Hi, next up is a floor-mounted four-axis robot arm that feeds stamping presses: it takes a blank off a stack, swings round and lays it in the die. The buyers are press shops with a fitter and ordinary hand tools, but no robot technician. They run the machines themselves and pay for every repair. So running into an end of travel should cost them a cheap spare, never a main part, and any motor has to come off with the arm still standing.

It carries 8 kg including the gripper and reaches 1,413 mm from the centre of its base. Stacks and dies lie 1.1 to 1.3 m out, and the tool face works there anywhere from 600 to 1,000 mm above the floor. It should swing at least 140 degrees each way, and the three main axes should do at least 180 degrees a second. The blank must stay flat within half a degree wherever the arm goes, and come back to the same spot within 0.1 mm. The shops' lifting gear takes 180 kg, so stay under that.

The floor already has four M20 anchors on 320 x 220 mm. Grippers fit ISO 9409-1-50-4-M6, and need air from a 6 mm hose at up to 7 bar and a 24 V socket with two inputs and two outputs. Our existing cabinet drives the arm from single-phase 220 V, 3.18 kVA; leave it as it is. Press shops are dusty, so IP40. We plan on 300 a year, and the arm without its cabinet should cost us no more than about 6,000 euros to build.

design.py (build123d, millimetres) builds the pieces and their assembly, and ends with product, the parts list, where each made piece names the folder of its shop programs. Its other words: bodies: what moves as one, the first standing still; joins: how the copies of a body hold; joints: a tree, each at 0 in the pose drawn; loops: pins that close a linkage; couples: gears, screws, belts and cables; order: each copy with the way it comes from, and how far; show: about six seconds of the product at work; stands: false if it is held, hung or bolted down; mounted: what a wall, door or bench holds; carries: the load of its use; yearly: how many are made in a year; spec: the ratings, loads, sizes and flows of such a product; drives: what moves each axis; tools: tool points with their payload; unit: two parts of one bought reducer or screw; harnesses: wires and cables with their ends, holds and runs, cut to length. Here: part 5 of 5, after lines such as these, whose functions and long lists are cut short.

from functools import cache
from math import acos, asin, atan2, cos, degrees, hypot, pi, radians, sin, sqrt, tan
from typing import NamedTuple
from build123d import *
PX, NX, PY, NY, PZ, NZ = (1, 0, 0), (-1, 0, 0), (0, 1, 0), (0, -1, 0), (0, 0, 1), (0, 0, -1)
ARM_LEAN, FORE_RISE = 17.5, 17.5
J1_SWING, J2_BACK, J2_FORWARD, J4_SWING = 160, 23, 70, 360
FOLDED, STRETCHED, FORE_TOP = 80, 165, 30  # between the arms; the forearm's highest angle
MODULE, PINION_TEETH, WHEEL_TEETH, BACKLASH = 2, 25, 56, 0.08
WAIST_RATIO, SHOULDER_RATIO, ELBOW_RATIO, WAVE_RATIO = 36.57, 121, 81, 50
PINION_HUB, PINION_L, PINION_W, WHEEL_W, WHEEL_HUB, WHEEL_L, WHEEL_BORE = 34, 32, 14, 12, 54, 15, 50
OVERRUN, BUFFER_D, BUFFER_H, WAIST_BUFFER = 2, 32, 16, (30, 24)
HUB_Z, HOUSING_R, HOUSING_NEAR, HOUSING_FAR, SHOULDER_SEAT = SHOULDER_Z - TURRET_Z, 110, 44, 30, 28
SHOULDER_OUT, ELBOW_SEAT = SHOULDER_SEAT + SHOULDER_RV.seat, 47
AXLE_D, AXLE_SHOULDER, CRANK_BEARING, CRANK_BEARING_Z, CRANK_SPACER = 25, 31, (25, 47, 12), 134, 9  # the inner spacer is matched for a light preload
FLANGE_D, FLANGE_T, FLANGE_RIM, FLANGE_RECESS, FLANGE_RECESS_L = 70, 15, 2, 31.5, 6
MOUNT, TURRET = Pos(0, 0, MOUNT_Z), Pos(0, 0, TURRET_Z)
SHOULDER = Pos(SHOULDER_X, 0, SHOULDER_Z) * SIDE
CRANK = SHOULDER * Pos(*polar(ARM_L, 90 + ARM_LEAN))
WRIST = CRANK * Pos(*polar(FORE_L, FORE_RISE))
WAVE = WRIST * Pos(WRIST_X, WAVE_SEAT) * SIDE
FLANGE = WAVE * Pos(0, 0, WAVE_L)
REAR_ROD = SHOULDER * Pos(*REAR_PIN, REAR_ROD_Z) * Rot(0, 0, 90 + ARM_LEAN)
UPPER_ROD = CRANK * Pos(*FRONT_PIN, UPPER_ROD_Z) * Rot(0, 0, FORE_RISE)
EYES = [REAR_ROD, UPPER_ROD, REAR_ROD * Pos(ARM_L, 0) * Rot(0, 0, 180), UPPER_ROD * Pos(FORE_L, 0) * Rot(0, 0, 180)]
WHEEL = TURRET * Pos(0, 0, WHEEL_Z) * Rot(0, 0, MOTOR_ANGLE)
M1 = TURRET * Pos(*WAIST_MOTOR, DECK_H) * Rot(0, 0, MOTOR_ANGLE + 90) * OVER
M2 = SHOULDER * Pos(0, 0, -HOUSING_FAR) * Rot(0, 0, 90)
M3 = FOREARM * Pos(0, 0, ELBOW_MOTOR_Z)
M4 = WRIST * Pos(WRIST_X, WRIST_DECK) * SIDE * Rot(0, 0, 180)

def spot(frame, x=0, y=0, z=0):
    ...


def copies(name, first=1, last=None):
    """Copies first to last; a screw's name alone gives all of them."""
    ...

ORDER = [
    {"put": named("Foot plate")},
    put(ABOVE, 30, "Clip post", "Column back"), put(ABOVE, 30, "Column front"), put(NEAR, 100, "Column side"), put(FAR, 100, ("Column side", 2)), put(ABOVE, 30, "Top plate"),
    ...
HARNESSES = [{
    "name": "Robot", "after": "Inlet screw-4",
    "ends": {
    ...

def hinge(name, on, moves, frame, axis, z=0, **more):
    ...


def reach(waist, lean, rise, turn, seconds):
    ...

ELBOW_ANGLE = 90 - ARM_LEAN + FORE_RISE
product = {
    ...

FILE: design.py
    "joints": [
        # Buffers stand behind both limits of J1, J2 and the angle between the arms, and behind the forearm's rise. Its lowest angle is the controller's, with the folding buffer behind it; J4 is the controller's alone
        hinge("J1", "pedestal", "turret", TURRET, PZ, range=[-J1_SWING, J1_SWING]),
        hinge("J2", "turret", "lower arm", SHOULDER, PY, SHOULDER_SEAT + 12, range=[ARM_LEAN - J2_BACK, ARM_LEAN + J2_FORWARD]),
        # The controller keeps the forearm between 70 under and FORE_TOP over level, at any lean; here only the lean that frees J3's whole range is given
        hinge("J3", "lower arm", "forearm", CRANK, NY, ELBOW_SEAT + 10, range=[FOLDED - ELBOW_ANGLE, STRETCHED - ELBOW_ANGLE],
              after={"J2": STRETCHED - ELBOW_ANGLE + FORE_RISE - FORE_TOP}),
        hinge("crank pivot", "lower arm", "crank", CRANK, PY, CRANK_BEARING_Z + 14, range=[-ARM_LEAN - J2_FORWARD, J2_BACK - ARM_LEAN]),
        hinge("rear rod pivot", "turret", "rear rod", REAR_ROD, PY, range=[ARM_LEAN - J2_BACK, ARM_LEAN + J2_FORWARD]),
        # With J3 as drawn, the forearm sinks as far under level as the lower arm leans
        hinge("upper rod pivot", "crank", "upper rod", UPPER_ROD, PY, range=[FORE_RISE - FORE_TOP, FORE_RISE + J2_FORWARD + OVERRUN]),
        hinge("wrist pivot", "forearm", "wrist", WRIST, NY, range=[FORE_RISE - FORE_TOP, FORE_RISE + J2_FORWARD + OVERRUN]),
        hinge("J4", "wrist", "flange", WAVE, PZ, 25, range=[-J4_SWING, J4_SWING]),
        hinge("centre gear", "turret", "centre gear", WHEEL, PZ, WHEEL_L),
        hinge("J1 rotor", "turret", "waist rotor", M1, PZ),
        hinge("J2 rotor", "turret", "shoulder rotor", M2, PY),
        hinge("J3 rotor", "forearm", "elbow rotor", M3, NY),
        hinge("J4 rotor", "wrist", "wrist rotor", M4, PZ),
    ],
    "loops": [{"between": ["rear rod", "crank"], "at": spot(EYES[2]), "axis": PY}, {"between": ["upper rod", "wrist"], "at": spot(EYES[3]), "axis": PY}],
    "couples": [
        {"follows": "centre gear", "drive": "J1", "ratio": -WAIST_RATIO, "between": ["Centre gear-1", "Waist reducer carrier-1"], "unit": True},
        {"follows": "J1 rotor", "drive": "centre gear", "ratio": -WHEEL_TEETH / PINION_TEETH, "between": ["Waist pinion-1", "Waist wheel-1"]},
        {"follows": "J2 rotor", "drive": "J2", "ratio": SHOULDER_RATIO, "between": ["Shoulder input gear-1", "Shoulder reducer carrier-1"], "unit": True},
        {"follows": "J3 rotor", "drive": "J3", "ratio": -ELBOW_RATIO, "between": ["Elbow input gear-1", "Elbow reducer carrier-1"], "unit": True},
        {"follows": "J4 rotor", "drive": "J4", "ratio": -WAVE_RATIO, "between": ["Wave generator-1", "Flexspline-1"], "unit": True},
    ],
    # Motor torque x ratio x 0.8 to 0.85, or the reducer's own rating where that is less. At top speed the J2, J3 and J4 motors run at 4480, 3680 and 3440 rpm
    # J2's servo drive limits its motor to 10 N m, the most that the reducer takes in starting and stopping
    "drives": [
        {"joint": "J1", "by": ["Waist stator-1", "Waist rotor-1"], "rated": 157, "peak": 470, "speed": 219.8, "brake": True},
        {"joint": "J2", "by": ["Shoulder stator-1", "Shoulder rotor-1"], "rated": 412, "peak": 1029, "speed": 222.2, "brake": True},
        {"joint": "J3", "by": ["Elbow stator-1", "Elbow rotor-1"], "rated": 160, "peak": 412, "speed": 272.7, "brake": True},
        {"joint": "J4", "by": ["Wrist stator-1", "Wrist rotor-1"], "rated": 33, "peak": 73, "speed": 412.5, "brake": True},
    ],
    "tools": [{"on": "Tool flange-1", "at": spot(FLANGE, z=FLANGE_T), "payload_kg": 8}],
    "harnesses": HARNESSES,
    "order": ORDER,
    "show": [reach(-65, 15, -15, 65, 1), reach(-65, 45, -45, 65, 0.8), reach(-65, 5, -10, 65, 0.7), reach(40, 0, -8, -130, 1.2),
             reach(40, 52, 2, -130, 0.9), reach(40, 54, -3, -130, 0.3), reach(40, 0, -8, -130, 0.7), reach(0, -ARM_LEAN, FORE_RISE, 0, 0.9)],
    "carries": [{"on": ["Tool flange-1"], "newtons": 80}],
    "stands": False,
    "mounted": ["Foot plate-1", *copies("Anchor stud", 1, 4)],  # at full reach it would tip without them
    "spec": {"grams": 165000, "volts": 220, "watts": 3180, "ip": 40, "mates": [["Tool flange-1", "PCD 50"]]},
}
